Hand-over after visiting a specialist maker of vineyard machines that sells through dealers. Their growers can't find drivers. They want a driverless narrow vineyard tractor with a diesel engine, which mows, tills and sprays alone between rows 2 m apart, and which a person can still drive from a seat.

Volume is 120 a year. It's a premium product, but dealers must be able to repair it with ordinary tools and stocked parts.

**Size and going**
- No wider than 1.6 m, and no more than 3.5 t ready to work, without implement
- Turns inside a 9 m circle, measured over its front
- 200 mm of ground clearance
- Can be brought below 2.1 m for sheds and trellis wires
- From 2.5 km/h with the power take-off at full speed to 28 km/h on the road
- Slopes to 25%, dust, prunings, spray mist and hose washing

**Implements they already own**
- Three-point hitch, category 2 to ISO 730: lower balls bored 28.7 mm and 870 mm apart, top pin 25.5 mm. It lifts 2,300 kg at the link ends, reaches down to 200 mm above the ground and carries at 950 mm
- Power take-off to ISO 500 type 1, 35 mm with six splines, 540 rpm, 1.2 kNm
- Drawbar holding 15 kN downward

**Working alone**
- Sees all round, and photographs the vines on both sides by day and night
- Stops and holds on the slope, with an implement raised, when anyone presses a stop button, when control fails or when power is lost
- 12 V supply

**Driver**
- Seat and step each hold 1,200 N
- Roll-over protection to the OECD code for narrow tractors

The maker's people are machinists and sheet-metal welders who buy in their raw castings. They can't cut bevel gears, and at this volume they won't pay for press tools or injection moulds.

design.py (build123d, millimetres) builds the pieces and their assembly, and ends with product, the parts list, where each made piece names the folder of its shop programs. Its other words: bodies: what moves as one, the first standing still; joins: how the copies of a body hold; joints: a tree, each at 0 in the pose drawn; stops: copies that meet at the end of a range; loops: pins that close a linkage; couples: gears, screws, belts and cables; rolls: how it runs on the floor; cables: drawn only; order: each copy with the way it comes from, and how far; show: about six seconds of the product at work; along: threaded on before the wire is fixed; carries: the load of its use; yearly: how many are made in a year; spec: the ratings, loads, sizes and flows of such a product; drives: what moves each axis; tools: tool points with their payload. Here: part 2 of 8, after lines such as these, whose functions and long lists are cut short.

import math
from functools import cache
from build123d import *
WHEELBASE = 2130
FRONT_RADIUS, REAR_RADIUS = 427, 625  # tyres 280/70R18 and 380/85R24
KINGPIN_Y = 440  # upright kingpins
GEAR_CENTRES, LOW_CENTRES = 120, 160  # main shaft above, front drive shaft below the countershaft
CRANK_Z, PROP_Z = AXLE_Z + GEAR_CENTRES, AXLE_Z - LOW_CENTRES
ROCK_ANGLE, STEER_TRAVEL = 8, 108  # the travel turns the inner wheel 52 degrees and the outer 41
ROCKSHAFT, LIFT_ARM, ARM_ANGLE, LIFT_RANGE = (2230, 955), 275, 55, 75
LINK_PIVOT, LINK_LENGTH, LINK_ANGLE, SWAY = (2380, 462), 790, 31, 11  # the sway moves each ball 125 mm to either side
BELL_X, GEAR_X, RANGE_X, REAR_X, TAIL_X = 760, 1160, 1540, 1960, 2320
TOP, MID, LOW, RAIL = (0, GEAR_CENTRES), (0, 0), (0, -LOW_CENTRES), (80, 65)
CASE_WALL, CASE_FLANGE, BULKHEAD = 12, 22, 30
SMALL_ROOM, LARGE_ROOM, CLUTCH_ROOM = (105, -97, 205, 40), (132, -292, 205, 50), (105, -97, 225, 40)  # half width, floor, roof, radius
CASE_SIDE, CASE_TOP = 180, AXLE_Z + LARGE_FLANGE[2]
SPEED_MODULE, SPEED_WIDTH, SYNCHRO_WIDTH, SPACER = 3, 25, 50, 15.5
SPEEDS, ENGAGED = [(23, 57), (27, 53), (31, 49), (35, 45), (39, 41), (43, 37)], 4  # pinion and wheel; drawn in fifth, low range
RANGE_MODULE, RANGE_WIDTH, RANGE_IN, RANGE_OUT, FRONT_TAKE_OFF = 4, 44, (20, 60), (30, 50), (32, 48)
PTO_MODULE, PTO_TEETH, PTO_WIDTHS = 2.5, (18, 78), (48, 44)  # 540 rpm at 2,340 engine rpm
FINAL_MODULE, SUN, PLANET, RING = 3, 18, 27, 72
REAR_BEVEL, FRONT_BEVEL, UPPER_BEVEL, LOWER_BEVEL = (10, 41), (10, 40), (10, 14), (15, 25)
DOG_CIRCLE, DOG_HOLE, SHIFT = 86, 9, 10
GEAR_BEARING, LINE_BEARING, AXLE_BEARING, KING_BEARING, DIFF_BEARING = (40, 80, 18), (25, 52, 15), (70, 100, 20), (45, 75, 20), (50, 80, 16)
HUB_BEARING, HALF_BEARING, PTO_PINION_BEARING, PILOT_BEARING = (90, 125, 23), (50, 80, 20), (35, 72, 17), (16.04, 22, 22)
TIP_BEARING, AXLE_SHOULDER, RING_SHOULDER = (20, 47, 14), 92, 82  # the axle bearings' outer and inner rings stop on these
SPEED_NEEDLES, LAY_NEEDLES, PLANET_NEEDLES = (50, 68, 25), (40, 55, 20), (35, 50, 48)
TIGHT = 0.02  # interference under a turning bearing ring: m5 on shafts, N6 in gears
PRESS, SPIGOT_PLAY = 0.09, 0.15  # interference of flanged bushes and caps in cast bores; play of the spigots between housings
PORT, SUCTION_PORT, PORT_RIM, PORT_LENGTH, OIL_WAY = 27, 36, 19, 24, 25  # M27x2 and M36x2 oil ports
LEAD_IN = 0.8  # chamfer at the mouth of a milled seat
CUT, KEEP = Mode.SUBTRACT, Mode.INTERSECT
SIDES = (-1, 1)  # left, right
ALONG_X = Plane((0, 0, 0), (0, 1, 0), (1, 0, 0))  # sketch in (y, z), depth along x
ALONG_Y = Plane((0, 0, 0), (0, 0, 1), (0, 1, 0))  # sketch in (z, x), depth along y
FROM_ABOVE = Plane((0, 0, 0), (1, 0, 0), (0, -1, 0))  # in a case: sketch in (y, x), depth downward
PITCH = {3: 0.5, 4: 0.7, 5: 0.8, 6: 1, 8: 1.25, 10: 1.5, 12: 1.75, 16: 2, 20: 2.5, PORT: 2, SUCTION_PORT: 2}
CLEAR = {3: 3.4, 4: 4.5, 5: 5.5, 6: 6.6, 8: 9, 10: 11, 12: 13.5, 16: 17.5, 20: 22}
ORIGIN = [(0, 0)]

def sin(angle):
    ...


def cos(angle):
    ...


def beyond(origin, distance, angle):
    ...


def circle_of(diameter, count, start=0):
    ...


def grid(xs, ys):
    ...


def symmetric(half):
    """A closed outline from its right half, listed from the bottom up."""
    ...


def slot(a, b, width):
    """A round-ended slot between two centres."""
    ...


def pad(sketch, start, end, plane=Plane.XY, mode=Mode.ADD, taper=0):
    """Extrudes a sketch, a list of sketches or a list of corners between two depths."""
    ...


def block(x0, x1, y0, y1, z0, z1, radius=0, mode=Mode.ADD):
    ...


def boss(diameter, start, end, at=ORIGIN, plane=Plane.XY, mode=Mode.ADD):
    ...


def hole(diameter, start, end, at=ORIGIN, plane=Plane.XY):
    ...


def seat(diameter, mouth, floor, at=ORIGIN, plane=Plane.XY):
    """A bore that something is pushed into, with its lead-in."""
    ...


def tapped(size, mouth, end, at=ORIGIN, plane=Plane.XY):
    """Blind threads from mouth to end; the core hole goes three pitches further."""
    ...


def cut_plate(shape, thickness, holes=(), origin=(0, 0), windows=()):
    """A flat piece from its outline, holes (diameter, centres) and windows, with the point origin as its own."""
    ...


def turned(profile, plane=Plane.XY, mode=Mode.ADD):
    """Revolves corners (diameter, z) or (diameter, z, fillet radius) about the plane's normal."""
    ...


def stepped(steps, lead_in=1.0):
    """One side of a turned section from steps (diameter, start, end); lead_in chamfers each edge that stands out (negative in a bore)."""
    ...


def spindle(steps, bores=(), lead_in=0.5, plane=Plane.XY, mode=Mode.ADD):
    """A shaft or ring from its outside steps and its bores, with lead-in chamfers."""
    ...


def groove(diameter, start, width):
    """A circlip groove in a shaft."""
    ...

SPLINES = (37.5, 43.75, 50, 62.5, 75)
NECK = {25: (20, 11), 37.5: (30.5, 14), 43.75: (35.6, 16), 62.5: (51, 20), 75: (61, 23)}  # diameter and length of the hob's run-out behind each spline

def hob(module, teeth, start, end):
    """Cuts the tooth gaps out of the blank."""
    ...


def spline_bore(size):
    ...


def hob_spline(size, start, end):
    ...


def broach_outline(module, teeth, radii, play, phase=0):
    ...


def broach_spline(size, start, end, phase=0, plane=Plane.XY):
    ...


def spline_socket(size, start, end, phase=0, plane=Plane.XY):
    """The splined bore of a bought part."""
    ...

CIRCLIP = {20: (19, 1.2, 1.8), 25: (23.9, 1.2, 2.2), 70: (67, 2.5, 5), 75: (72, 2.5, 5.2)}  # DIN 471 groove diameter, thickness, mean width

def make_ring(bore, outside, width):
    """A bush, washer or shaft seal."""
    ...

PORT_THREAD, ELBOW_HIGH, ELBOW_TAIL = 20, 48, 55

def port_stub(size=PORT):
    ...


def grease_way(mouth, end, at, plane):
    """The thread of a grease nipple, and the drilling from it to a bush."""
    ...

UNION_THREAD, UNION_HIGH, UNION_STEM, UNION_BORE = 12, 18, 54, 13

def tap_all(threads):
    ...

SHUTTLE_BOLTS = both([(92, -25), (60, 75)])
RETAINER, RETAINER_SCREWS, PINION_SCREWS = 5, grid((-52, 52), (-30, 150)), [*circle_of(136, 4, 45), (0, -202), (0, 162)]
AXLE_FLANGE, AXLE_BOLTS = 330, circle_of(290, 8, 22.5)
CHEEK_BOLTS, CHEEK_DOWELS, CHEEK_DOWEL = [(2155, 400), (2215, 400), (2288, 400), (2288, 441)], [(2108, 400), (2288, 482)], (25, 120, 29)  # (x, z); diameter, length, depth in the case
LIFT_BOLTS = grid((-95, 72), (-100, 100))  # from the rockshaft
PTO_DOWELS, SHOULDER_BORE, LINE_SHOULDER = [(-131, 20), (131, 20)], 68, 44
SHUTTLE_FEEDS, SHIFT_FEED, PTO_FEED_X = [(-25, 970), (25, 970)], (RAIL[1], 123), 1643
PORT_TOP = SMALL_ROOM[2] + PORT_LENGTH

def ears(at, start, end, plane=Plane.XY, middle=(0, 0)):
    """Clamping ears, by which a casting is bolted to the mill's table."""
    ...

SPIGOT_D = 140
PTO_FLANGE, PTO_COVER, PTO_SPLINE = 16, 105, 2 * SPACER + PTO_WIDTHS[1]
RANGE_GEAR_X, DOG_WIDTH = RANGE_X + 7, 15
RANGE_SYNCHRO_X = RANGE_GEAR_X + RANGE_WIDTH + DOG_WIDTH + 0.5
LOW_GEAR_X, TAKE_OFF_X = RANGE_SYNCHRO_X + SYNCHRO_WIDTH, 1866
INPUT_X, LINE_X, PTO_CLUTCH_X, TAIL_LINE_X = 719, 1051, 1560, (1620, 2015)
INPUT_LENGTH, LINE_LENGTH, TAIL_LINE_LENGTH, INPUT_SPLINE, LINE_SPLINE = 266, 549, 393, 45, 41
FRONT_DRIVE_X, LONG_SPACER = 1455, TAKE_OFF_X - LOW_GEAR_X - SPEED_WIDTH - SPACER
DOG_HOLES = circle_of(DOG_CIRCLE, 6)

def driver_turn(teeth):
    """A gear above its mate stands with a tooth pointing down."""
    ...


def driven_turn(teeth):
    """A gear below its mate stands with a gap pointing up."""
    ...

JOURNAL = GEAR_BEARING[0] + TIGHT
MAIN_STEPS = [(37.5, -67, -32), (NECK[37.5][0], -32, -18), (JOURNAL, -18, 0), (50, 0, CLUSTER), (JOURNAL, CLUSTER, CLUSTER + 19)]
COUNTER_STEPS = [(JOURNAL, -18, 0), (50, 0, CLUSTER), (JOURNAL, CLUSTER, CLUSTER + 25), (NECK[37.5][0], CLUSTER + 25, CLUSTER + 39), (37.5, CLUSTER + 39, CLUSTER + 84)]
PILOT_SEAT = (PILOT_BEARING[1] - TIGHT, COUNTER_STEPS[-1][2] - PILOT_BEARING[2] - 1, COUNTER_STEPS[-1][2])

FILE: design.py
FRONT_DRIVE_STEPS = [(37.5, 0, 40), (NECK[37.5][0], 40, 54), (40, 54, 411), (NECK[37.5][0], 411, 425), (37.5, 425, 455), (30, 455, 490), (25.012, 490, 504)]
PTO_STEPS = [(JOURNAL, -18, 0), (50, 0, PTO_SPLINE), (JOURNAL, PTO_SPLINE, 110), (34.85, 110, 195)]
MAIN_BORE = 26


def splined_shaft(steps, bores=()):
    spindle(steps, bores)
    for d, start, end in steps:
        if d in SPLINES:
            hob_spline(d, start, end)


@cache
def make_main_shaft():
    with BuildPart() as shaft:
        splined_shaft(MAIN_STEPS, [(MAIN_BORE, MAIN_STEPS[0][1], MAIN_STEPS[-1][2])])
    return shaft.part


@cache
def make_countershaft():
    with BuildPart() as shaft:
        splined_shaft(COUNTER_STEPS)
        hole(*PILOT_SEAT)  # the needle bearing of the pinion shaft's nose
    return shaft.part


@cache
def make_front_drive_shaft():
    with BuildPart() as shaft:
        splined_shaft(FRONT_DRIVE_STEPS)
    return shaft.part


@cache
def make_tail_collar():
    """It keeps the take-off wheel off the web, and bears on the tail bearing's inner ring."""
    _, start, end = FRONT_DRIVE_STEPS[-2]
    with BuildPart() as collar:
        spindle([(42, start, end - 3), (35, end - 3, end)], [(30.1, start, end)])
    return collar.part


STUB_KEY, STUB_FLOOR, STUB_CUTTER, STUB_START = 8.64, 12.5, 5, 119
LOCK_GROOVE = (29.4, PTO_STEPS[-1][2] - 38, 6.8)  # root diameter, place and radius


@cache
def make_pto_shaft():
    """The stub is ISO 500 type 1: 1 3/8 inch, six straight splines, and the groove in which a drive shaft's yoke locks."""
    root, at, radius = LOCK_GROOVE
    with BuildPart() as shaft:
        splined_shaft(PTO_STEPS)
        with Locations((0, 0, at)):
            Torus(root / 2 + radius, radius, mode=CUT)
        for angle in range(0, 360, 60):
            flutes = [slot((s * (STUB_KEY + STUB_CUTTER) / 2, STUB_START), (s * (STUB_KEY + STUB_CUTTER) / 2, 200), STUB_CUTTER) for s in SIDES]
            pad(flutes, STUB_FLOOR, 20, Plane(Rot(0, 0, angle) * ALONG_X.location), CUT)
    return shaft.part


@cache
def make_splined_gear(module, teeth, width, spline, turn):
    with BuildPart() as gear:
        spindle([(module * (teeth + 2), 0, width)], [(spline_bore(spline), 0, width)])
        broach_spline(spline, 0, width, -turn)
        hob(module, teeth, 0, width)
    return gear.part


LOOSE_WIDTH = SPEED_WIDTH - 0.4


@cache
def make_loose_gear(module, teeth, turn):
    with BuildPart() as gear:
        spindle([(module * (teeth + 2), 0, LOOSE_WIDTH)], [(SPEED_NEEDLES[1] - TIGHT, 0, LOOSE_WIDTH)])
        hole(DOG_HOLE, 0, LOOSE_WIDTH, circle_of(DOG_CIRCLE, 6, -turn))
        hob(module, teeth, 0, LOOSE_WIDTH)
    return gear.part


def make_speed_pinion(speed):
    teeth = SPEEDS[speed - 1][0]
    return make_splined_gear(SPEED_MODULE, teeth, SPEED_WIDTH, 50, driver_turn(teeth))


def make_speed_wheel(speed):
    teeth = SPEEDS[speed - 1][1]
    return make_loose_gear(SPEED_MODULE, teeth, driven_turn(teeth))


LAY_WHEEL_WIDTH = RANGE_WIDTH - 2
RANGE_PINION = (RANGE_MODULE, RANGE_IN[0], RANGE_WIDTH, 37.5, driver_turn(RANGE_IN[0]))
LAY_WHEEL = (RANGE_MODULE, RANGE_IN[1], LAY_WHEEL_WIDTH, 75, driven_turn(RANGE_IN[1]) - driven_turn(RANGE_OUT[0]))
TAKE_OFF_PINION = (RANGE_MODULE, FRONT_TAKE_OFF[0], RANGE_WIDTH, 50, driver_turn(FRONT_TAKE_OFF[0]))
TAKE_OFF_WHEEL = (RANGE_MODULE, FRONT_TAKE_OFF[1], RANGE_WIDTH, 37.5, driven_turn(FRONT_TAKE_OFF[1]))
PTO_WHEEL = (PTO_MODULE, PTO_TEETH[1], PTO_WIDTHS[1], 50, 90 % (360 / PTO_TEETH[1]))  # a tooth points up, into a gap of the pinion
LAY_PINION_AT = LOW_GEAR_X - RANGE_GEAR_X
LAY_STEPS = [(75, -5, 19), (NECK[75][0], 19, LAY_WHEEL_WIDTH), (80, LAY_WHEEL_WIDTH, LAY_PINION_AT),
             (RANGE_MODULE * (RANGE_OUT[0] + 2), LAY_PINION_AT, LAY_PINION_AT + SPEED_WIDTH)]


def make_low_gear():
    return make_loose_gear(RANGE_MODULE, RANGE_OUT[1], driver_turn(RANGE_OUT[1]))


@cache
def make_lay_pinion():
    with BuildPart() as gear:
        splined_shaft(LAY_STEPS, [(LAY_NEEDLES[1] - TIGHT, LAY_STEPS[0][1], LAY_STEPS[-1][2])])
        groove(CIRCLIP[75][0], -2.6, 2.6)
        hob(RANGE_MODULE, RANGE_OUT[0], *LAY_STEPS[-1][1:])
    return gear.part


@cache
def make_dog_plate():
    with BuildPart() as plate:
        spindle([(106, 0, DOG_WIDTH)], [(spline_bore(37.5), 0, DOG_WIDTH)])
        broach_spline(37.5, 0, DOG_WIDTH)
        hole(DOG_HOLE, 0, DOG_WIDTH, DOG_HOLES)
    return plate.part


SPACER_TUBE, LAY_TUBE = (55, 51), (45, 41)
LAY_RINGS_X = RANGE_GEAR_X + LAY_STEPS[0][1], RANGE_GEAR_X + LAY_STEPS[-1][2] - LAY_NEEDLES[2]
LAY_SPACER, DRIVE_SPACER = LAY_RINGS_X[1] - LAY_RINGS_X[0] - LAY_NEEDLES[2], TAKE_OFF_X - LAY_RINGS_X[1] - LAY_NEEDLES[2]


@cache
def make_spacer(length, tube=SPACER_TUBE):
    with BuildPart() as spacer:
        spindle([(tube[0], 0, length)], [(tube[1], 0, length)], 0.3)
    return spacer.part


@cache
def make_thrust_collar():
    with BuildPart() as collar:
        face = [(50.1, 0.5), (51.1, 0), (57, 0), (58, 0.5), (75, 0.5), (76, 1)]
        turned(face + [(d, SPACER - z) for d, z in face[::-1]])
    return collar.part


@cache
def make_synchro_hub():
    with BuildPart() as hub:
        spindle([(57, 0, 0.3), (72, 0.3, SYNCHRO_WIDTH - 0.3), (57, SYNCHRO_WIDTH - 0.3, SYNCHRO_WIDTH)], lead_in=0.1)
        spline_socket(50, 0, SYNCHRO_WIDTH)
    return hub.part


FORK, FORK_GROOVE = 8, 104


@cache
def make_synchro_sleeve():
    with BuildPart() as sleeve:
        spindle([(118, -12, -4.3), (FORK_GROOVE, -4.3, 4.3), (118, 4.3, 12)], [(72.05, -12, 12)])
        boss(DOG_HOLE - 0.2, -23, 23, DOG_HOLES)
    return sleeve.part


@cache
def make_shift_fork():
    reach = math.hypot(*RAIL)
    with BuildPart() as fork:
        pad([(-14, -65, 4), (38, -65, 45), (reach + 20, -15, 19), (reach + 20, 15, 19), (38, 65, 45), (-14, 65, 4)], 0, FORK)
        pad(slot((-60, 0), (0, 0), FORK_GROOVE + 1), 0, FORK, mode=CUT)
        hole(25, 0, FORK, [(reach, 0)])
    return fork.part


@cache
def make_shift_piston():
    with BuildPart() as piston:
        spindle([(30, -13, -FORK / 2), (25.04, -FORK / 2, 13)], [(20, -13, 13)], lead_in=0.3)
    return piston.part


RAIL_START, RAIL_LENGTH = GEAR_X - 18, 513


@cache
def make_shift_rail():
    with BuildPart() as rail:
        spindle([(20.04, 0, GEAR_X - RAIL_START), (20, GEAR_X - RAIL_START, RAIL_LENGTH)], lead_in=1)
    return rail.part


SHIFT_VALVE, SHIFT_STEM = (70, 40, 56), SMALL_ROOM[0] + PORT_LENGTH - RAIL[0]


@cache
def make_shift_valve():
    """Its stem seats on the rail, and carries a passage to each side of each piston."""
    half, wide, high = SHIFT_VALVE
    with BuildPart() as valve:
        port_stub()
        boss(19, -SHIFT_STEM, 0)
        hole(20, -half, half, [(0, -SHIFT_STEM)], ALONG_X)
        block(-half, half, -wide, wide, 10, high, 5)
        boss(20, wide, wide + 38, grid((-48, -16, 16, 48), (22, 44)), FROM_ABOVE)
    return valve.part


SENSOR_NOSE = LARGE_ROOM[0] + PORT_LENGTH - 98


@cache
def make_speed_sensor():
    with BuildPart() as sensor:
        port_stub()
        spindle([(12, -SENSOR_NOSE, 10), (18, 10, 30)])
    return sensor.part


SHUTTLE_X, SHUTTLE_LENGTH = 940, GEAR_X - BULKHEAD - 940


@cache
def make_shuttle_case():
    with BuildPart() as case:
        spindle([(120, 0, 15), (164, 15, SHUTTLE_LENGTH)], lead_in=2)
        pad(symmetric([(103, -40, 10), (103, 88, 40)]), SHUTTLE_LENGTH - 12, SHUTTLE_LENGTH)
        hole(56.1, 0, SHUTTLE_LENGTH)
        hole(CLEAR[10], SHUTTLE_LENGTH - 12, SHUTTLE_LENGTH, SHUTTLE_BOLTS)
    return case.part


@cache
def make_shuttle_input():
    end = GEAR_X + MAIN_STEPS[0][1] - SHUTTLE_X - 0.2
    with BuildPart() as hub:
        boss(56, 0, end)
        spline_socket(37.5, 0, INPUT_X + INPUT_LENGTH - SHUTTLE_X)
        spline_socket(25, LINE_X - SHUTTLE_X, end)
    return hub.part


@cache
def make_shuttle_output():
    with BuildPart() as hub:
        boss(56, 0, 35)
        spline_socket(37.5, 0, 35)
    return hub.part


@cache
def make_pto_clutch():
    with BuildPart() as clutch:
        spindle([(44, 0, 8), (102, 8, 74), (44, 74, 92), (50, 92, 94)], lead_in=0.5)
        spline_socket(25, 0, LINE_X + LINE_LENGTH - PTO_CLUTCH_X)
        spline_socket(25, TAIL_LINE_X[0] - PTO_CLUTCH_X, 94)
    return clutch.part


FEED_STEM, FEED_SOCKET = PORT_TOP - GEAR_CENTRES - 36, 12.1


@cache
def make_pto_collar():
    """The clutch's rotary oil feed; the feed pipe keeps it from turning."""
    with BuildPart() as collar:
        boss(68, 74.2, 91.8)
        block(-12, 12, 0, 50, 74.2, 91.8)
        hole(44.1, 74.2, 91.8)
        hole(FEED_SOCKET, -50, -35, [(0, PTO_FEED_X - PTO_CLUTCH_X)], FROM_ABOVE)
    return collar.part


@cache
def make_feed_pipe():
    with BuildPart() as pipe:
        port_stub()
        spindle([(FEED_SOCKET - 0.1, -FEED_STEM, 22)], lead_in=1)
        hole(6, -FEED_STEM, 22)
    return pipe.part


@cache
def make_line_coupling():
    with BuildPart() as sleeve:
        spindle([(36, 0, 76)], lead_in=1)
        spline_socket(25, 0, 37)
        spline_socket(25, 39, 76)
    return sleeve.part


@cache
def make_front_drive_clutch():
    with BuildPart() as clutch:
        splined_shaft([(37.5, -78, -35), (70, -35, 10), (62, 10, 34), (70, 34, 40)])
        spline_socket(37.5, 0, 40)
    return clutch.part


@cache
def make_drive_collar():
    """The clutch's rotary oil feed; its flat lies under the gear case and keeps it from turning."""
    with BuildPart() as collar:
        pad(symmetric([(45, -45, 44), (45, LOW_CENTRES + SMALL_ROOM[1] - CASE_WALL - 1)]), 10.2, 33.8)
        boss(14, -60, -44, [(10, 22)], ALONG_X)
        hole(62.1, 10.2, 33.8)
    return collar.part


PROP_X, PROP_SLEEVE, PROP_SOCKET, PROP_TUBE = (200, FRONT_DRIVE_X - 35), 60, 15, (45, 4)
PROP_LENGTH = PROP_X[1] - PROP_X[0] - 2 * (PROP_SLEEVE - PROP_SOCKET)


@cache
def make_prop_sleeve():
    with BuildPart() as sleeve:
        spindle([(55, 0, PROP_SLEEVE)], [(spline_bore(37.5), 0, PROP_SLEEVE - PROP_SOCKET), (PROP_TUBE[0] + 0.1, PROP_SLEEVE - PROP_SOCKET, PROP_SLEEVE)])
        broach_spline(37.5, 0, PROP_SLEEVE)
    return sleeve.part


def make_prop_tube():  # smooth, with no open joints; its sheet guard is left off
    return make_ring(PROP_TUBE[0] - 2 * PROP_TUBE[1], PROP_TUBE[0], PROP_LENGTH)


# ---------------------------------------------------------------- rear axle; z is the distance from the tractor's middle
BRAKE_FLOOR, RING_Y, RING_WIDTH, RING_PILOT = 192, 225, 50, 240
HOUSING_Y = RING_Y + RING_WIDTH
REAR_BEARINGS_Y, DIFF_BEARING_Y, SEAL = (320, 455), 105, (90, 120, 12)
HUB_BOSS, HUB_FLANGE, HUB_PILOT, HUB_RECESS, HUB_CENTRE = 20, 20, 14, 12, 150
SHAFT_PILOT, HUB_GRIP, WASHER_RECESS, CLAMP_GAP = 15, 75, 84, 0.5  # a shaft ends short of what its end washer clamps
WHEEL_BOLTS = circle_of(203.2, 8)  # eight M16 on 203.2 mm
BRAKE_SCREWS, PLANET_PINS = circle_of(194, 4, 22.5), circle_of(FINAL_MODULE * (SUN + PLANET), 3)
PLANET_Y, CARRIER_Y = 227.5, 276
CROWN_RADIUS, CROWN_FACE, BRAKE_PORT, CAM_SHAFT, CAM_TIP = 120, 32, (0, 204), 16, 92
UNION_WAY = Plane(Rot(0, 0, 45) * FROM_ABOVE.location)


def pitch_cone(teeth, mate, heel, face):
    """The toe and heel of a bevel gear as (diameter, distance from the apex); its teeth aren't drawn."""
    return [(2 * far * teeth / mate - 0.6, far) for far in (heel - face, heel)]


@cache
def make_rear_pinion():
    """Drawn from the axle's centre."""
    (toe_d, toe), (heel_d, heel) = pitch_cone(*REAR_BEVEL, CROWN_RADIUS, CROWN_FACE)
    front, collar, seat = RANGE_SYNCHRO_X - WHEELBASE, TAKE_OFF_X + RANGE_WIDTH - WHEELBASE, REAR_X - WHEELBASE
    with BuildPart() as pinion:
        splined_shaft([(16, front - 21, front), (50, front, collar), (80, collar, seat - 40), (70 + TIGHT, seat - 40, seat + 10), (54, seat + 10, -heel)])
        groove(CIRCLIP[70][0], seat, 2.6)
        turned([(0, -heel), (heel_d, -heel), (toe_d, -toe), (0, -toe)])
    return pinion.part


def differential(ratio, radius, face, case, half, journal, end, socket):
    (toe_d, toe), (heel_d, heel) = pitch_cone(ratio[1], ratio[0], radius * ratio[0] / ratio[1], face * ratio[0] / ratio[1])
    spindle([(journal + TIGHT, -end[1], -end[0]), (journal + 10, -end[0], -half), (case, -half, half), (journal + 10, half, end[0]), (journal + TIGHT, *end)], lead_in=1)
    turned([(case - 10, -toe - 4), (toe_d, -toe), (heel_d, -heel), (heel_d, -heel - 22), (case - 10, -heel - 22)])
    spline_socket(37.5, socket, end[1])
    spline_socket(37.5, -end[1], -socket, 180)


@cache
def make_rear_differential():
    with BuildPart() as unit:
        differential(REAR_BEVEL, CROWN_RADIUS, CROWN_FACE, 160, 70, AXLE_BEARING[0], (DIFF_BEARING_Y, DIFF_BEARING_Y + AXLE_BEARING[2]), 60)
    return unit.part


@cache
def make_brake_housing():
    with BuildPart() as housing:
        spindle([(SPIGOT_D - SPIGOT_PLAY, DIFF_BEARING_Y, CASE_SIDE), (AXLE_FLANGE, CASE_SIDE, RING_Y), (RING_PILOT - SPIGOT_PLAY, RING_Y, RING_Y + 2.5)],
                [(AXLE_BEARING[1], DIFF_BEARING_Y, DIFF_BEARING_Y + AXLE_BEARING[2]), (AXLE_SHOULDER, DIFF_BEARING_Y + AXLE_BEARING[2], BRAKE_FLOOR), (222, BRAKE_FLOOR, RING_Y + 2.5)])
        hole(CLEAR[16], CASE_SIDE, RING_Y, AXLE_BOLTS)
        hole(8, CASE_SIDE, BRAKE_FLOOR, BRAKE_SCREWS)
        hole(UNION_BORE, -AXLE_FLANGE / 2 - 1, -105, [BRAKE_PORT], UNION_WAY)
        hole(PORT, -AXLE_FLANGE / 2 - 1, PORT_THREAD + 2 - AXLE_FLANGE / 2, [BRAKE_PORT], FROM_ABOVE)
        hole(PORT - PITCH[PORT], -AXLE_FLANGE / 2, -105, [BRAKE_PORT], FROM_ABOVE)
    return housing.part


BRAKE_GRIP, BRAKE_INLET = 19, [(0, BRAKE_PORT[1] - BRAKE_FLOOR)]
BRAKE_THREADS = [(10, UNION_STEM - AXLE_FLANGE / 2, UNION_STEM + UNION_THREAD + 2 - AXLE_FLANGE / 2, BRAKE_INLET, UNION_WAY)]


@cache
def make_brake_stator():
    with BuildPart() as stator:
        turned([(70.2, 0), (221.8, 0), (221.8, 28), (70.2, 28), (70.2, 21), (172, 21), (172, 7), (70.2, 7)])
        hole(CLEAR[8], 0, 28, BRAKE_SCREWS)
        hole(15, BRAKE_GRIP, 28, BRAKE_SCREWS)
        hole(CAM_SHAFT + 0.2, -112, 1 - CAM_TIP, BRAKE_INLET, FROM_ABOVE)
        tap_all(BRAKE_THREADS)
    return stator.part


CAM_LEVER, CAM_REACH, CAM_HIGH = 45, 110, 24


@cache
def make_brake_cam():
    """The cable pulls the lever, and the cam turns the brake's ball ramp; drawn with the brake off and as one piece"""
    with BuildPart() as cam:
        port_stub()
        boss(CAM_SHAFT, CAM_TIP - AXLE_FLANGE / 2, CAM_HIGH + 6)
        pad(slot((0, -CAM_LEVER), (0, CAM_LEVER), 22), CAM_HIGH - 4, CAM_HIGH + 4)
        block(-14, CAM_REACH, -14, 14, 10, 16)
        block(CAM_REACH - 8, CAM_REACH, -CAM_LEVER - 10, CAM_LEVER + 10, 10, CAM_HIGH + 10)
        hole(10, CAM_REACH - 8, CAM_REACH, [(side * CAM_LEVER, CAM_HIGH) for side in SIDES], ALONG_X)
    return cam.part


@cache
def make_brake_discs():
    with BuildPart() as discs:
        spindle([(70, 0, 7.2), (170, 7.2, 20.8), (70, 20.8, 21)], lead_in=0.05)
        spline_socket(37.5, 0, 21)
    return discs.part


SUN_STEPS = [(37.5, 60.5, PLANET_Y - NECK[37.5][1]), (NECK[37.5][0], PLANET_Y - NECK[37.5][1], PLANET_Y), (FINAL_MODULE * (SUN + 2), PLANET_Y, 279.6)]  # it floats against the head of the carrier's bolt


@cache
def make_sun_shaft():
    with BuildPart() as shaft:
        splined_shaft(SUN_STEPS)
        hob(FINAL_MODULE, SUN, *SUN_STEPS[-1][1:])
    return shaft.part


PLANET_WIDTH = PLANET_NEEDLES[2] - 0.6


@cache
def make_planet():
    with BuildPart() as gear:
        spindle([(FINAL_MODULE * (PLANET + 2), 0, PLANET_WIDTH)], [(PLANET_NEEDLES[1] - TIGHT, 0, PLANET_WIDTH)])
        hob(FINAL_MODULE, PLANET, 0, PLANET_WIDTH)
    return gear.part


RING_TIPS = FINAL_MODULE * (RING - 1.5)
RING_BROACH = broach_outline(FINAL_MODULE, RING, [RING_TIPS / 2 - 0.1, FINAL_MODULE * (RING / 2 + 0.2), FINAL_MODULE * (RING / 2 + 1.2)], 0.3)


@cache
def make_ring_gear():
    with BuildPart() as gear:
        spindle([(AXLE_FLANGE, 0, RING_WIDTH)], [(RING_PILOT, 0, 3), (RING_TIPS, 3, RING_WIDTH - 3), (RING_PILOT, RING_WIDTH - 3, RING_WIDTH)])
        pad(RING_BROACH, 0, RING_WIDTH, mode=CUT)
        hole(CLEAR[16], 0, RING_WIDTH, AXLE_BOLTS)
    return gear.part


CARRIER_PLATE, CARRIER_RECESS, CARRIER_LENGTH, PIN_SEAT = 32, 22, 109, 34
CARRIER_SEAT = (HUB_BEARING[0] + TIGHT, REAR_BEARINGS_Y[0] - CARRIER_Y, REAR_BEARINGS_Y[0] + HUB_BEARING[2] - CARRIER_Y)


@cache
def make_planet_carrier():
    with BuildPart() as carrier:
        spindle([(200, 0, CARRIER_PLATE), (100, CARRIER_PLATE, CARRIER_SEAT[1]), CARRIER_SEAT, (88, CARRIER_SEAT[2], CARRIER_LENGTH)],
                [(WASHER_RECESS, 0, CARRIER_RECESS), (spline_bore(62.5), CARRIER_RECESS, CARRIER_LENGTH - SHAFT_PILOT), (AXLE_BEARING[0], CARRIER_LENGTH - SHAFT_PILOT, CARRIER_LENGTH)])
        broach_spline(62.5, 0, CARRIER_LENGTH)
        hole(PIN_SEAT, 0, CARRIER_PLATE, PLANET_PINS)
    return carrier.part


PLANET_PIN_STEPS = [(41, -52, -PLANET_NEEDLES[2]), (PLANET_NEEDLES[0] + TIGHT, -PLANET_NEEDLES[2], 0), (PIN_SEAT + 0.08, 0, CARRIER_PLATE - 1)]


@cache
def make_planet_pin():
    with BuildPart() as pin:
        spindle(PLANET_PIN_STEPS)
    return pin.part


HOUSING_FLANGE, HUB_SHOULDER = 22, 116


@cache
def make_axle_housing():
    inner, outer = REAR_BEARINGS_Y
    end = outer + AXLE_BEARING[2] + 17
    with BuildPart() as housing:
        bores = [(224, HOUSING_Y - 2.5, 313), (HUB_BEARING[1], 313, inner + HUB_BEARING[2]), (HUB_SHOULDER, inner + HUB_BEARING[2], 365), (AXLE_SHOULDER, 365, outer),
                 (AXLE_BEARING[1], outer, end - 16), (SEAL[1], end - 16, end)]
        turned([(RING_PILOT - 1, HOUSING_Y - 2.5), (RING_PILOT - SPIGOT_PLAY, HOUSING_Y - 2), (RING_PILOT - SPIGOT_PLAY, HOUSING_Y), (AXLE_FLANGE, HOUSING_Y), (AXLE_FLANGE, HOUSING_Y + HOUSING_FLANGE),
                (244, HOUSING_Y + HOUSING_FLANGE), (244, 324), (170, 330), (150, 350), (150, end - 1), (148, end), *stepped(bores, -0.5)[::-1]])
        hole(CLEAR[16], HOUSING_Y, HOUSING_Y + HOUSING_FLANGE, AXLE_BOLTS)
    return housing.part


def axle_steps(start, collar, outer):
    """At each end a spline, its run-out and a ground pilot; what sits there is drawn against the collar by an end bolt.

    The shims at the collar that set the bearings' preload aren't drawn
    """
    (neck, run_out), journal, hub = NECK[62.5], AXLE_BEARING[0] + TIGHT, outer + AXLE_BEARING[2]
    inner_pilot, outer_pilot = collar - SHAFT_PILOT, hub + SHAFT_PILOT
    return [(62.5, start + CLAMP_GAP, inner_pilot - run_out), (neck, inner_pilot - run_out, inner_pilot), (journal, inner_pilot, collar), (80, collar, outer),
            (journal, outer, outer_pilot), (neck, outer_pilot, outer_pilot + run_out), (62.5, outer_pilot + run_out, hub + HUB_GRIP - CLAMP_GAP)]


def axle_shaft(steps):
    splined_shaft(steps)
    tapped(16, steps[0][1], steps[0][1] + 30)
    tapped(16, steps[-1][2], steps[-1][2] - 30)


REAR_AXLE_STEPS = axle_steps(CARRIER_Y + CARRIER_RECESS, CARRIER_Y + CARRIER_LENGTH, REAR_BEARINGS_Y[1])


@cache
def make_rear_axle_shaft():
    with BuildPart() as shaft:
        axle_shaft(REAR_AXLE_STEPS)
    return shaft.part


HUB_FACE, HUB_LENGTH = HUB_BOSS + HUB_FLANGE, HUB_GRIP + HUB_RECESS


@cache
def make_hub():
    with BuildPart() as hub:
        spindle([(RING_SHOULDER, 0, 2), (SEAL[0], 2, HUB_BOSS), (245, HUB_BOSS, HUB_FACE), (HUB_CENTRE, HUB_FACE, HUB_FACE + HUB_PILOT), (110, HUB_FACE + HUB_PILOT, HUB_LENGTH)],
                [(AXLE_BEARING[0], 0, SHAFT_PILOT), (spline_bore(62.5), SHAFT_PILOT, HUB_GRIP), (WASHER_RECESS, HUB_GRIP, HUB_LENGTH)])
        broach_spline(62.5, 0, HUB_LENGTH)
        hole(16, HUB_BOSS, HUB_FACE, WHEEL_BOLTS)
    return hub.part


END_WASHER = 8


def make_end_washer():
    return make_ring(CLEAR[16], 80, END_WASHER)


# ---------------------------------------------------------------- front axle
CENTRE_HALF, CENTRE_FLANGE, CENTRE_BORE, ARM_FLANGE = 88, 244, 196, 18
ARM_BOLTS = circle_of(220, 8, 22.5)
TRUNNION_D, TRUNNION, PINION_SHOULDER = 100, (135, 190), 104
PINION_SPACER, PINION_TUBE, CARRIER_SCREWS = 38, (79.8, 70), circle_of(90, 6, 30)
RAM_PAD, RAM_BOLTS, STEER_RAM = -130, grid((-25, 25), (-40, 40)), (-110, 345)
BEAM_Z = PROP_Z - FRONT_RADIUS  # above the wheel's centre
HEAD_D, HEAD_BORE, HEAD_TOP, HEAD_FOOT, KINGPIN_D, KINGPIN_END = 128, 112, 96, -24, 95, -100
DRUM_D, DRUM_BORE, DRUM_BACK, DRUM_FACE, DRUM_BOLTS = 360, 308, 67, 111, circle_of(334, 8, 22.5)
POT_BORE, POT_FLOOR, POT_COVER, POT_ROOF, KNUCKLE_TOP, BUSH_D = 190, -186, 12, -114, -38, 105
UPPER_SEAT, THRUST_FACE, KING_SEAL, AXLE_PLUGS = -34, -34, (105, 120, 8), [(0, -130), (0, 130)]  # the axle is drained and filled at the wheels
UPPER_CONE, LOWER_CONE = (53, 17), (150, 26)  # the bevel wheels' radius and the radial width of their teeth
YOKE_Z, YOKE, YOKE_BOLTS, YOKE_BUSH, YOKE_NOSE = 125, 20, [(-77, 45), (77, 45)], (30, 36, 20), -34
LEVER, LEVER_Z, ROD_END_Y = (-150, 25), (KNUCKLE_TOP - 24, KNUCKLE_TOP), 300
FRONT_BEARINGS_Y, FRONT_CROWN, FRONT_CROWN_FACE = (108, 157), 88, 26
RAIL_NOTCH_Z = CROSS_Z = 605
PIVOT_BOLTS, PIVOT_WIDTH, PIVOT_SIDE = [(-70, 27), (70, 27)], 54, 72
HALF_SHAFT_SEAT = -104  # from the kingpin
STEER_PIN, STEER_GRIP, ROD_EYE = 25, 45, 20


@cache
def make_centre_housing():
    with BuildPart() as housing:
        boss(224, -CENTRE_HALF, CENTRE_HALF, plane=ALONG_Y)
        boss(122, -TRUNNION[0], TRUNNION[0], plane=ALONG_X)
        boss(TRUNNION_D - 0.1, -TRUNNION[1], TRUNNION[1], plane=ALONG_X)
        block(-45, 45, -58, 58, RAM_PAD, -90, 12)
        for side in SIDES:
            boss(CENTRE_FLANGE, side * (CENTRE_HALF - 28), side * CENTRE_HALF, plane=ALONG_Y)
        ears([(z, side * x) for side in SIDES for z, x in ((94, 94), (-74, 110))], -8, 8, ALONG_Y)
        hole(CENTRE_BORE, -CENTRE_HALF, CENTRE_HALF, plane=ALONG_Y)
        hole(SHOULDER_BORE, 16 - TRUNNION[1], TRUNNION[1], plane=ALONG_X)
        seat(GEAR_BEARING[1], TRUNNION[1], PINION_SHOULDER, plane=ALONG_X)
        for side in SIDES:
            tapped(10, side * CENTRE_HALF, side * (CENTRE_HALF - 20), ARM_BOLTS, ALONG_Y)
        tapped(12, RAM_PAD, RAM_PAD + 20, RAM_BOLTS)
        tapped(5, TRUNNION[1], TRUNNION[1] - 13, CARRIER_SCREWS, ALONG_X)
    return housing.part


@cache
def make_seal_carrier():
    """It takes the front pinion's thrust from the outer bearing ring."""
    start = PINION_SHOULDER + PINION_SPACER + 2 * GEAR_BEARING[2] - TRUNNION[1]
    with BuildPart() as carrier:
        spindle([(GEAR_BEARING[1] - 0.1, start, 0), (TRUNNION_D - 0.5, 0, RETAINER)], [(SHOULDER_BORE, start, RETAINER)])
        hole(CLEAR[5], 0, RETAINER, CARRIER_SCREWS)
    return carrier.part


def stop_height(y):
    """The top of the rocking stop at y from the middle, above the wheel's centre."""
    return BEAM_Z + (RAIL_NOTCH_Z - PROP_Z - y * sin(ROCK_ANGLE)) / cos(ROCK_ANGLE)


BEAM = Plane(Pos(0, 0, BEAM_Z) * ALONG_Y.location)
ARM_END, END_FLANGE, END_PILOT, END_BOLTS, END_PLATE = -136, 156, 96, circle_of(128, 8, 22.5), 16  # the joint's face is measured from the kingpin


@cache
def make_axle_arm():
    """Drawn from the kingpin at the wheel's height, with y outward."""
    face, neck = CENTRE_HALF - KINGPIN_Y, ARM_END - END_PLATE
    with BuildPart() as arm:
        turned([(0, face - 8), (CENTRE_BORE - SPIGOT_PLAY, face - 8), (CENTRE_BORE - SPIGOT_PLAY, face), (CENTRE_FLANGE, face), (CENTRE_FLANGE, face + ARM_FLANGE),
                (120, face + ARM_FLANGE, 8), (98, neck, 3), (END_FLANGE, neck), (END_FLANGE, ARM_END), (0, ARM_END)], BEAM)
        pad([(face + ARM_FLANGE, 80), (175 - KINGPIN_Y, 80), (140 - KINGPIN_Y, stop_height(140)), (face + ARM_FLANGE, stop_height(CENTRE_HALF + ARM_FLANGE))], -20, 20, ALONG_X)
        seat(DIFF_BEARING[1], face - 8, face + 8, plane=BEAM)
        hole(72, face, ARM_END, plane=BEAM)
        seat(END_PILOT, ARM_END, ARM_END - 6, plane=BEAM)
        hole(CLEAR[10], face, face + ARM_FLANGE, ARM_BOLTS, BEAM)
        hole(CLEAR[12], neck, ARM_END, END_BOLTS, BEAM)
    return arm.part


@cache
def make_kingpin_case():
    start = ARM_END - 5
    with BuildPart() as case:
        turned([(0, start), (END_PILOT - SPIGOT_PLAY, start), (END_PILOT - SPIGOT_PLAY, ARM_END), (END_FLANGE, ARM_END), (END_FLANGE, ARM_END + END_PLATE), (104, ARM_END + END_PLATE, 3), (104, 0), (0, 0)], BEAM)
        boss(HEAD_D, HEAD_FOOT, HEAD_TOP)
        spindle([(KINGPIN_D - 0.08, KINGPIN_END, THRUST_FACE), (KING_SEAL[0], THRUST_FACE, HEAD_FOOT + 1)], lead_in=LEAD_IN)
        seat(HALF_BEARING[1], start, HALF_SHAFT_SEAT + HALF_BEARING[2], plane=BEAM)
        hole(77, start, 0, plane=BEAM)
        seat(HEAD_BORE, HEAD_TOP, HEAD_FOOT + 12)
        hole(66, KINGPIN_END, 0)
        seat(KING_BEARING[1], KINGPIN_END, KINGPIN_END + KING_BEARING[2])
        seat(KING_BEARING[1], HEAD_FOOT + 12, UPPER_SEAT)
        hole(12, ARM_END, ARM_END + END_PLATE, END_BOLTS, BEAM)
    return case.part


@cache
def make_knuckle(side):
    """Drawn from the kingpin at the wheel's height, with y outward; the steering lever points forward."""
    lever = (side * LEVER[0], LEVER[1])
    with BuildPart() as knuckle:
        for way in SIDES:  # lugs for the yoke
            block(way * 58, way * 96, 28, DRUM_BACK + 1, YOKE_Z - 40, YOKE_Z)
        hole(HEAD_D + 5, 0, YOKE_Z)
        boss(DRUM_D, DRUM_BACK, DRUM_FACE, plane=ALONG_Y)
        turned([(0, POT_FLOOR), (208, POT_FLOOR), (208, POT_ROOF - 10), (170, POT_ROOF + 10), (HEAD_D, POT_ROOF + 10), (HEAD_D, KNUCKLE_TOP), (0, KNUCKLE_TOP)])
        block(-55, 55, 20, DRUM_BACK, POT_ROOF + 10, KNUCKLE_TOP)
        pad([(-side * 20, -50), (lever[0] - side * 24, lever[1] - 26, 22), (lever[0] - side * 24, lever[1] + 24, 22), (-side * 20, 56)], *LEVER_Z)
        seat(DRUM_BORE, DRUM_FACE, DRUM_BACK + 6, plane=ALONG_Y)
        seat(POT_BORE, POT_FLOOR, POT_FLOOR + POT_COVER)
        hole(POT_BORE - 5, POT_FLOOR, POT_ROOF - 16)
        hole(160, POT_FLOOR, POT_ROOF)
        for half, low, high in ((63, -140, POT_ROOF - 16), (43, POT_ROOF - 16, POT_ROOF)):  # the window in which the gears mesh
            block(-half, half, 0, DRUM_BACK + 6, low, high, mode=CUT)
        hole(BUSH_D, POT_ROOF, KNUCKLE_TOP)
        hole(STEER_PIN, *LEVER_Z, [lever])
        tapped(10, DRUM_FACE, DRUM_FACE - 18, DRUM_BOLTS, ALONG_Y)
        hole(8.5, DRUM_BACK, DRUM_FACE, [(z, x) for z, x in DRUM_BOLTS if abs(x) > z > 0], ALONG_Y)  # these core holes go through, and take the fixture's screws
        tapped(12, YOKE_Z, YOKE_Z - 23, YOKE_BOLTS)
    return knuckle.part

@cache
def make_knuckle_cover():
    inner, outer = FRONT_BEARINGS_Y
    end = outer + AXLE_BEARING[2] + 17
    with BuildPart() as cover:
        spindle([(DRUM_BORE - SPIGOT_PLAY, DRUM_FACE - 4, DRUM_FACE), (DRUM_D, DRUM_FACE, DRUM_FACE + 14), (155, DRUM_FACE + 14, end)],
                [(HUB_BEARING[1], DRUM_FACE - 4, inner + HUB_BEARING[2]), (HUB_SHOULDER, inner + HUB_BEARING[2], outer - 12), (AXLE_SHOULDER, outer - 12, outer),
                 (AXLE_BEARING[1], outer, end - 16), (SEAL[1], end - 16, end)])
        hole(CLEAR[10], DRUM_FACE, DRUM_FACE + 14, DRUM_BOLTS)
        hole(16, DRUM_FACE - 4, DRUM_FACE + 14, AXLE_PLUGS)
    return cover.part


@cache
def make_kingpin_bush():
    """The seal sits in its cup, so that the thrust face runs in the axle's oil."""
    start, face, top = KINGPIN_END + 2, THRUST_FACE - 0.1, HEAD_FOOT - 1
    with BuildPart() as bush:
        spindle([(BUSH_D + PRESS, start, KNUCKLE_TOP), (HEAD_D, KNUCKLE_TOP, top)], [(KINGPIN_D, start, face), (KING_SEAL[1], face, top)])
    return bush.part


@cache
def make_kingpin_cap():
    with BuildPart() as cap:
        spindle([(HEAD_BORE + PRESS, HEAD_TOP - 16, HEAD_TOP), (HEAD_D, HEAD_TOP, HEAD_TOP + 8), (50, HEAD_TOP + 8, YOKE_Z - 0.3), (YOKE_BUSH[0] - 0.07, YOKE_Z - 0.3, YOKE_Z + YOKE - 0.5)])
    return cap.part


SENSOR_SCREWS = [(-28, 0), (28, 0)]


@cache
def make_kingpin_yoke():
    with BuildPart() as yoke:
        pad(symmetric([(36, YOKE_NOSE, 25), (96, 26, 12), (96, DRUM_BACK - 2, 12)]), 0, YOKE)
        hole(YOKE_BUSH[1], 0, YOKE)
        grease_way(-YOKE_NOSE, 0, [(0, YOKE / 2)], FROM_ABOVE)
        hole(CLEAR[12], 0, YOKE, YOKE_BOLTS)
        hole(5, 0, YOKE, SENSOR_SCREWS)
    return yoke.part


@cache
def make_angle_sensor():
    with BuildPart() as sensor:
        pad(slot(*SENSOR_SCREWS, 16), 0, 4)
        boss(38, 0, 16)
        hole(CLEAR[5], 0, 4, SENSOR_SCREWS)
    return sensor.part


KING_ENDS, KING_SHOULDER, KING_WASHER, KING_SPLINE = (-158, 32), UPPER_SEAT + KING_BEARING[2], (17, 50, 3), 43.75
KING_NECK, KING_RUN_OUT = NECK[KING_SPLINE]
KING_STEPS = [(KING_SPLINE, KING_ENDS[0] + CLAMP_GAP, KINGPIN_END - KING_RUN_OUT), (KING_NECK, KINGPIN_END - KING_RUN_OUT, KINGPIN_END),
              (KING_BEARING[0] + TIGHT, KINGPIN_END, KINGPIN_END + KING_BEARING[2]), (52, KINGPIN_END + KING_BEARING[2], UPPER_SEAT), (KING_BEARING[0] + TIGHT, UPPER_SEAT, KING_SHOULDER),
              (KING_NECK, KING_SHOULDER, KING_SHOULDER + KING_RUN_OUT), (KING_SPLINE, KING_SHOULDER + KING_RUN_OUT, KING_ENDS[1] - CLAMP_GAP)]


@cache
def make_kingpin_shaft():
    with BuildPart() as shaft:
        splined_shaft(KING_STEPS)
        for side, end in zip(SIDES, KING_ENDS):  # a bolt at each end holds a bevel gear against its bearing
            tapped(16, end - side * CLAMP_GAP, end - side * 25)
    return shaft.part


def wheel_cone(teeth, radius, face):
    return pitch_cone(*teeth[::-1], radius * teeth[0] / teeth[1], face * teeth[0] / teeth[1])


@cache
def make_upper_pinion():
    """With its half shaft, drawn from the tractor's middle."""
    (toe_d, toe), (heel_d, heel) = pitch_cone(*UPPER_BEVEL, *UPPER_CONE)
    shoulder = KINGPIN_Y + HALF_SHAFT_SEAT + HALF_BEARING[2]
    with BuildPart() as pinion:
        splined_shaft([(37.5, 40.5, 100), (36, 100, shoulder - 30), (HALF_BEARING[0] + TIGHT, shoulder - 30, shoulder), (58, shoulder, KINGPIN_Y - heel)])
        turned([(0, KINGPIN_Y - heel - 9), (heel_d - 12, KINGPIN_Y - heel - 9), (heel_d, KINGPIN_Y - heel), (toe_d, KINGPIN_Y - toe), (0, KINGPIN_Y - toe)])
    return pinion.part


@cache
def make_upper_wheel():
    (toe_d, toe), (heel_d, heel) = wheel_cone(UPPER_BEVEL, *UPPER_CONE)
    with BuildPart() as wheel:
        turned([(0, KING_SHOULDER), (56, KING_SHOULDER), (56, -10), (heel_d, -10), (heel_d, BEAM_Z - heel), (toe_d, BEAM_Z - toe), (58, BEAM_Z - toe), (58, KING_ENDS[1]), (0, KING_ENDS[1])])
        spline_socket(KING_SPLINE, KING_SHOULDER, BEAM_Z)
    return wheel.part


@cache
def make_lower_pinion():
    (toe_d, toe), (heel_d, heel) = pitch_cone(*LOWER_BEVEL, *LOWER_CONE)
    with BuildPart() as pinion:
        turned([(0, KING_ENDS[0]), (heel_d - 14, KING_ENDS[0]), (heel_d, -heel), (toe_d, -toe), (70, -toe), (56, KINGPIN_END), (0, KINGPIN_END)])
        spline_socket(KING_SPLINE, KING_ENDS[0], KINGPIN_END)
    return pinion.part


CROWN_HUB_Y, CROWN_COLLAR_Y = 93, 151


@cache
def make_lower_wheel():
    """Its hub carries the inner wheel bearing."""
    (toe_d, toe), (heel_d, heel) = wheel_cone(LOWER_BEVEL, *LOWER_CONE)
    inner, journal = FRONT_BEARINGS_Y[0], HUB_BEARING[0] + TIGHT
    with BuildPart() as wheel:
        turned([(0, CROWN_HUB_Y), (toe_d - 30, CROWN_HUB_Y), (toe_d, toe), (heel_d, heel), (heel_d, inner - 3), (102, inner - 3), (102, inner), (journal, inner),
                (journal, inner + HUB_BEARING[2]), (88, inner + HUB_BEARING[2] + 1), (88, CROWN_COLLAR_Y), (0, CROWN_COLLAR_Y)])
        hole(AXLE_BEARING[0], CROWN_COLLAR_Y - SHAFT_PILOT, CROWN_COLLAR_Y)
        spline_socket(62.5, CROWN_HUB_Y, CROWN_COLLAR_Y)
    return wheel.part


STUB_STEPS = axle_steps(CROWN_HUB_Y, CROWN_COLLAR_Y, FRONT_BEARINGS_Y[1])


@cache
def make_stub_axle():
    with BuildPart() as shaft:
        axle_shaft(STUB_STEPS)
    return shaft.part


@cache
def make_front_pinion():
    (toe_d, toe), (heel_d, heel) = pitch_cone(*FRONT_BEVEL, FRONT_CROWN, FRONT_CROWN_FACE)
    with BuildPart() as pinion:
        splined_shaft([(52, heel + 2, PINION_SHOULDER), (JOURNAL, PINION_SHOULDER, PROP_X[0]), (37.5, PROP_X[0], PROP_X[0] + 43)])
        turned([(0, toe), (toe_d, toe), (heel_d, heel), (heel_d, heel + 2), (0, heel + 2)])
    return pinion.part


@cache
def make_front_differential():
    with BuildPart() as unit:
        differential(FRONT_BEVEL, FRONT_CROWN, FRONT_CROWN_FACE, 112, 50, DIFF_BEARING[0], (CENTRE_HALF - 8, CENTRE_HALF + 8), 40)
    return unit.part


@cache
def make_pivot_block():
    top = CROSS_Z - PROP_Z
    with BuildPart() as block_:
        pad(symmetric([(PIVOT_SIDE, -72, 60), (PIVOT_SIDE, 40, 30), (89, 80, 10), (89, top)]), 0, PIVOT_WIDTH)
        seat(TRUNNION_D + 10, PIVOT_WIDTH, 0)
        grease_way(PIVOT_SIDE, 0, [(0, PIVOT_WIDTH / 2)], ALONG_X)
        tapped(16, -top, 30 - top, PIVOT_BOLTS, FROM_ABOVE)
    return block_.part


TIE_LENGTH = math.dist((STEER_RAM[0], ROD_END_Y), (LEVER[0], KINGPIN_Y + LEVER[1]))
TIE_Z = FRONT_RADIUS + LEVER_Z[0] - 0.3 - ROD_EYE


@cache
def make_steering_barrel():
    foot = PROP_Z + RAM_PAD - STEER_RAM[1]
    with BuildPart() as barrel:
        spindle([(64, -150, -130), (60, -130, 130), (64, 130, 150)], lead_in=1, plane=ALONG_Y)
        block(0, 42 - STEER_RAM[0], -56, 56, foot - 14, foot, 8)
        boss(20, -45, 0, [(-110, 0), (110, 0)], ALONG_X)  # ports
        hole(32.1, -150, 150, plane=ALONG_Y)
        hole(CLEAR[12], foot - 14, foot, [(x - STEER_RAM[0], y) for x, y in RAM_BOLTS])
    return barrel.part


@cache
def make_steering_rod():
    top = TIE_Z - 0.3 - STEER_RAM[1]
    with BuildPart() as rod:
        boss(32, 26 - ROD_END_Y, ROD_END_Y - 26, plane=ALONG_Y)
        for side in SIDES:
            pad(slot((0, side * (ROD_END_Y - 18)), (0, side * ROD_END_Y), 42), top - 24, top)
            hole(STEER_PIN, top - 24, top, [(0, side * ROD_END_Y)])
    return rod.part


@cache
def make_tie_rod():
    with BuildPart() as rod:
        boss(42, 0, ROD_EYE, [(0, 0), (TIE_LENGTH, 0)])
        boss(18, 0, TIE_LENGTH, [(0, ROD_EYE / 2)], ALONG_X)
        hole(STEER_PIN, 0, ROD_EYE, [(0, 0), (TIE_LENGTH, 0)])
    return rod.part


PIN_PLAY = 0.06


@cache
def make_pin(size, grip):
    with BuildPart() as pin:
        spindle([(size - PIN_PLAY, -grip - 5, 0), (size + 10, 0, 5)], lead_in=1)
        groove(size - 0.8, -2, 2)  # run-out for the grinding wheel
        groove(CIRCLIP[size][0], -grip - 1.3, 1.3)
    return pin.part


# ---------------------------------------------------------------- hitch, category 2 to ISO 730
HITCH_PLATE, HITCH_PIN, HITCH_GRIP, HITCH_PLAY = 25, 25, 51, 0.5
CLEVIS_WIDTH, CLEVIS_DEPTH = 48, 80
LINK_BAR, SMALL_PIN = (40, 70), 20  # the link's thickness and height
FORK_GAP, CHEEK_TUBE = LINK_BAR[0] + 2 * HITCH_PLAY, (40, CLEAR[16])  # two cheeks a side: the pins are in double shear, and their faces keep the cranked link upright
LINK_Y = CASE_SIDE + HITCH_PLATE + FORK_GAP / 2
CHEEK_GRIP, ROCK_SEAL, RAM_BORE = 2 * HITCH_PLATE + FORK_GAP, (70, 80, 10), 63
RAM_FOOT, RAM_ARM, ROD_ON_LINK, BALL_Y = (2375, 540), 140, (385, 75), 435
RAM_HEAD, ROD_HEAD = beyond(ROCKSHAFT, RAM_ARM, ARM_ANGLE), beyond(ROCKSHAFT, LIFT_ARM, ARM_ANGLE)
ROD_FOOT, BALL = beyond(beyond(LINK_PIVOT, ROD_ON_LINK[0], LINK_ANGLE), ROD_ON_LINK[1], LINK_ANGLE + 90), beyond(LINK_PIVOT, LINK_LENGTH, LINK_ANGLE)
RAM_LENGTH, ROD_LENGTH = math.dist(RAM_FOOT, RAM_HEAD), math.dist(ROD_HEAD, ROD_FOOT)
ARM_Y, ROCK_HALF, ROCK_BUSH = LINK_Y - HITCH_PLATE / 2, 192.5, (70.1, 80, 50)
SEAT_DECK_Z, LIFT_BASE = 1010, 25
DECK_BOLTS, BRACKET_BOLTS = grid((-40, 40), (-50, 50)), grid((-52, 52), (45, 110))


@cache
def make_rockshaft_housing():
    axis, top, rear = [(ROCKSHAFT[1] - CASE_TOP, 0)], SEAT_DECK_Z - CASE_TOP, TAIL_X - ROCKSHAFT[0]
    with BuildPart() as housing:
        block(-122, rear, -125, 125, 0, LIFT_BASE, 15)
        block(-90, rear, -70, 70, LIFT_BASE, top)
        boss(104, -ROCK_HALF, ROCK_HALF, axis, ALONG_Y)
        ears(grid((-90, 70), (-134, 134)), 8, 22)
        block(-72, 56, -40, 40, 0, top - 20, 12, CUT)
        hole(74, -ROCK_HALF, ROCK_HALF, axis, ALONG_Y)
        for side in SIDES:
            seat(ROCK_BUSH[1], side * ROCK_HALF, side * (ROCK_HALF - ROCK_SEAL[2] - ROCK_BUSH[2]), axis, ALONG_Y)
        hole(CLEAR[16], 0, LIFT_BASE, LIFT_BOLTS)
        tapped(10, top, top - 18, DECK_BOLTS)
        tapped(12, rear, rear - 21, BRACKET_BOLTS, ALONG_X)
    return housing.part


ROCK_END, ROCK_NECK = ARM_Y + HITCH_PLATE - HITCH_PLAY, ARM_Y - NECK[62.5][1]
ROCKSHAFT_STEPS = [(62.5, -ROCK_END, -ARM_Y), (NECK[62.5][0], -ARM_Y, -ROCK_NECK), (70, -ROCK_NECK, ROCK_NECK),
                   (NECK[62.5][0], ROCK_NECK, ARM_Y), (62.5, ARM_Y, ROCK_END)]


@cache
def make_rockshaft():
    with BuildPart() as shaft:
        splined_shaft(ROCKSHAFT_STEPS)
        for side in SIDES:
            tapped(16, side * ROCK_END, side * (ROCK_END - 30))
    return shaft.part


@cache
def make_rock_collar():
    with BuildPart() as collar:
        spindle([(90, 0, ARM_Y - ROCK_NECK)], [(62.6, 0, ARM_Y - ROCK_NECK)])
    return collar.part


@cache
def make_lift_arm():
    shape = [(-52, -52, 52), (35, -52, 52), (62, -32, 40), (LIFT_ARM + 32, -32, 32), (LIFT_ARM + 32, 32, 32), (62, 32, 40), (35, 52, 52), (-52, 52, 52)]
    with BuildPart() as arm:
        cut_plate(shape, HITCH_PLATE, [(HITCH_PIN, [(RAM_ARM, 0), (LIFT_ARM, 0)])])
        broach_spline(62.5, 0, HITCH_PLATE)
    return arm.part


@cache
def make_hitch_cheek():
    shape = [(2075, 370, 15), (2420, 370, 40), (2420, 500, 60), (2403, 568, 27), (2310, 568, 15), (2215, 450, 60), (2075, 432, 15)]
    with BuildPart() as cheek:
        cut_plate(shape, HITCH_PLATE, [(CLEAR[16], CHEEK_BOLTS), (HITCH_PIN, [LINK_PIVOT, RAM_FOOT, *CHEEK_DOWELS])], LINK_PIVOT)
    return cheek.part


SWAY_AT, LINK_TAIL, LINK_CRANK, CRANK_ANGLE, CRANK_RADIUS, BALL_STUB = 125, 22, 480, 45, 110, 45
SWIVEL_HALF, EAR_PLATE = 60, 12
FOOT_GRIP = LINK_BAR[0] + 2 * EAR_PLATE


@cache
def make_link_swivel():
    """The lower link's universal pivot. The close tyres call for cranked links, whose twist a ball at this end would not hold"""
    throat, end, gap = SWAY_AT - LINK_TAIL - 6, SWAY_AT + 25, LINK_BAR[1] / 2 + HITCH_PLAY
    half = [(-36, 36, 35), (50, 36, 20), (80, SWIVEL_HALF, 20), (end, SWIVEL_HALF, 3), (end, gap), (throat, gap, 4)]
    with BuildPart() as swivel:
        cut_plate([*half, *[(x, -z, *radius) for x, z, *radius in half[::-1]]], LINK_BAR[0], [(HITCH_PIN, ORIGIN)])
        hole(SMALL_PIN, -SWIVEL_HALF, SWIVEL_HALF, [(SWAY_AT, LINK_BAR[0] / 2)], FROM_ABOVE)
    return swivel.part
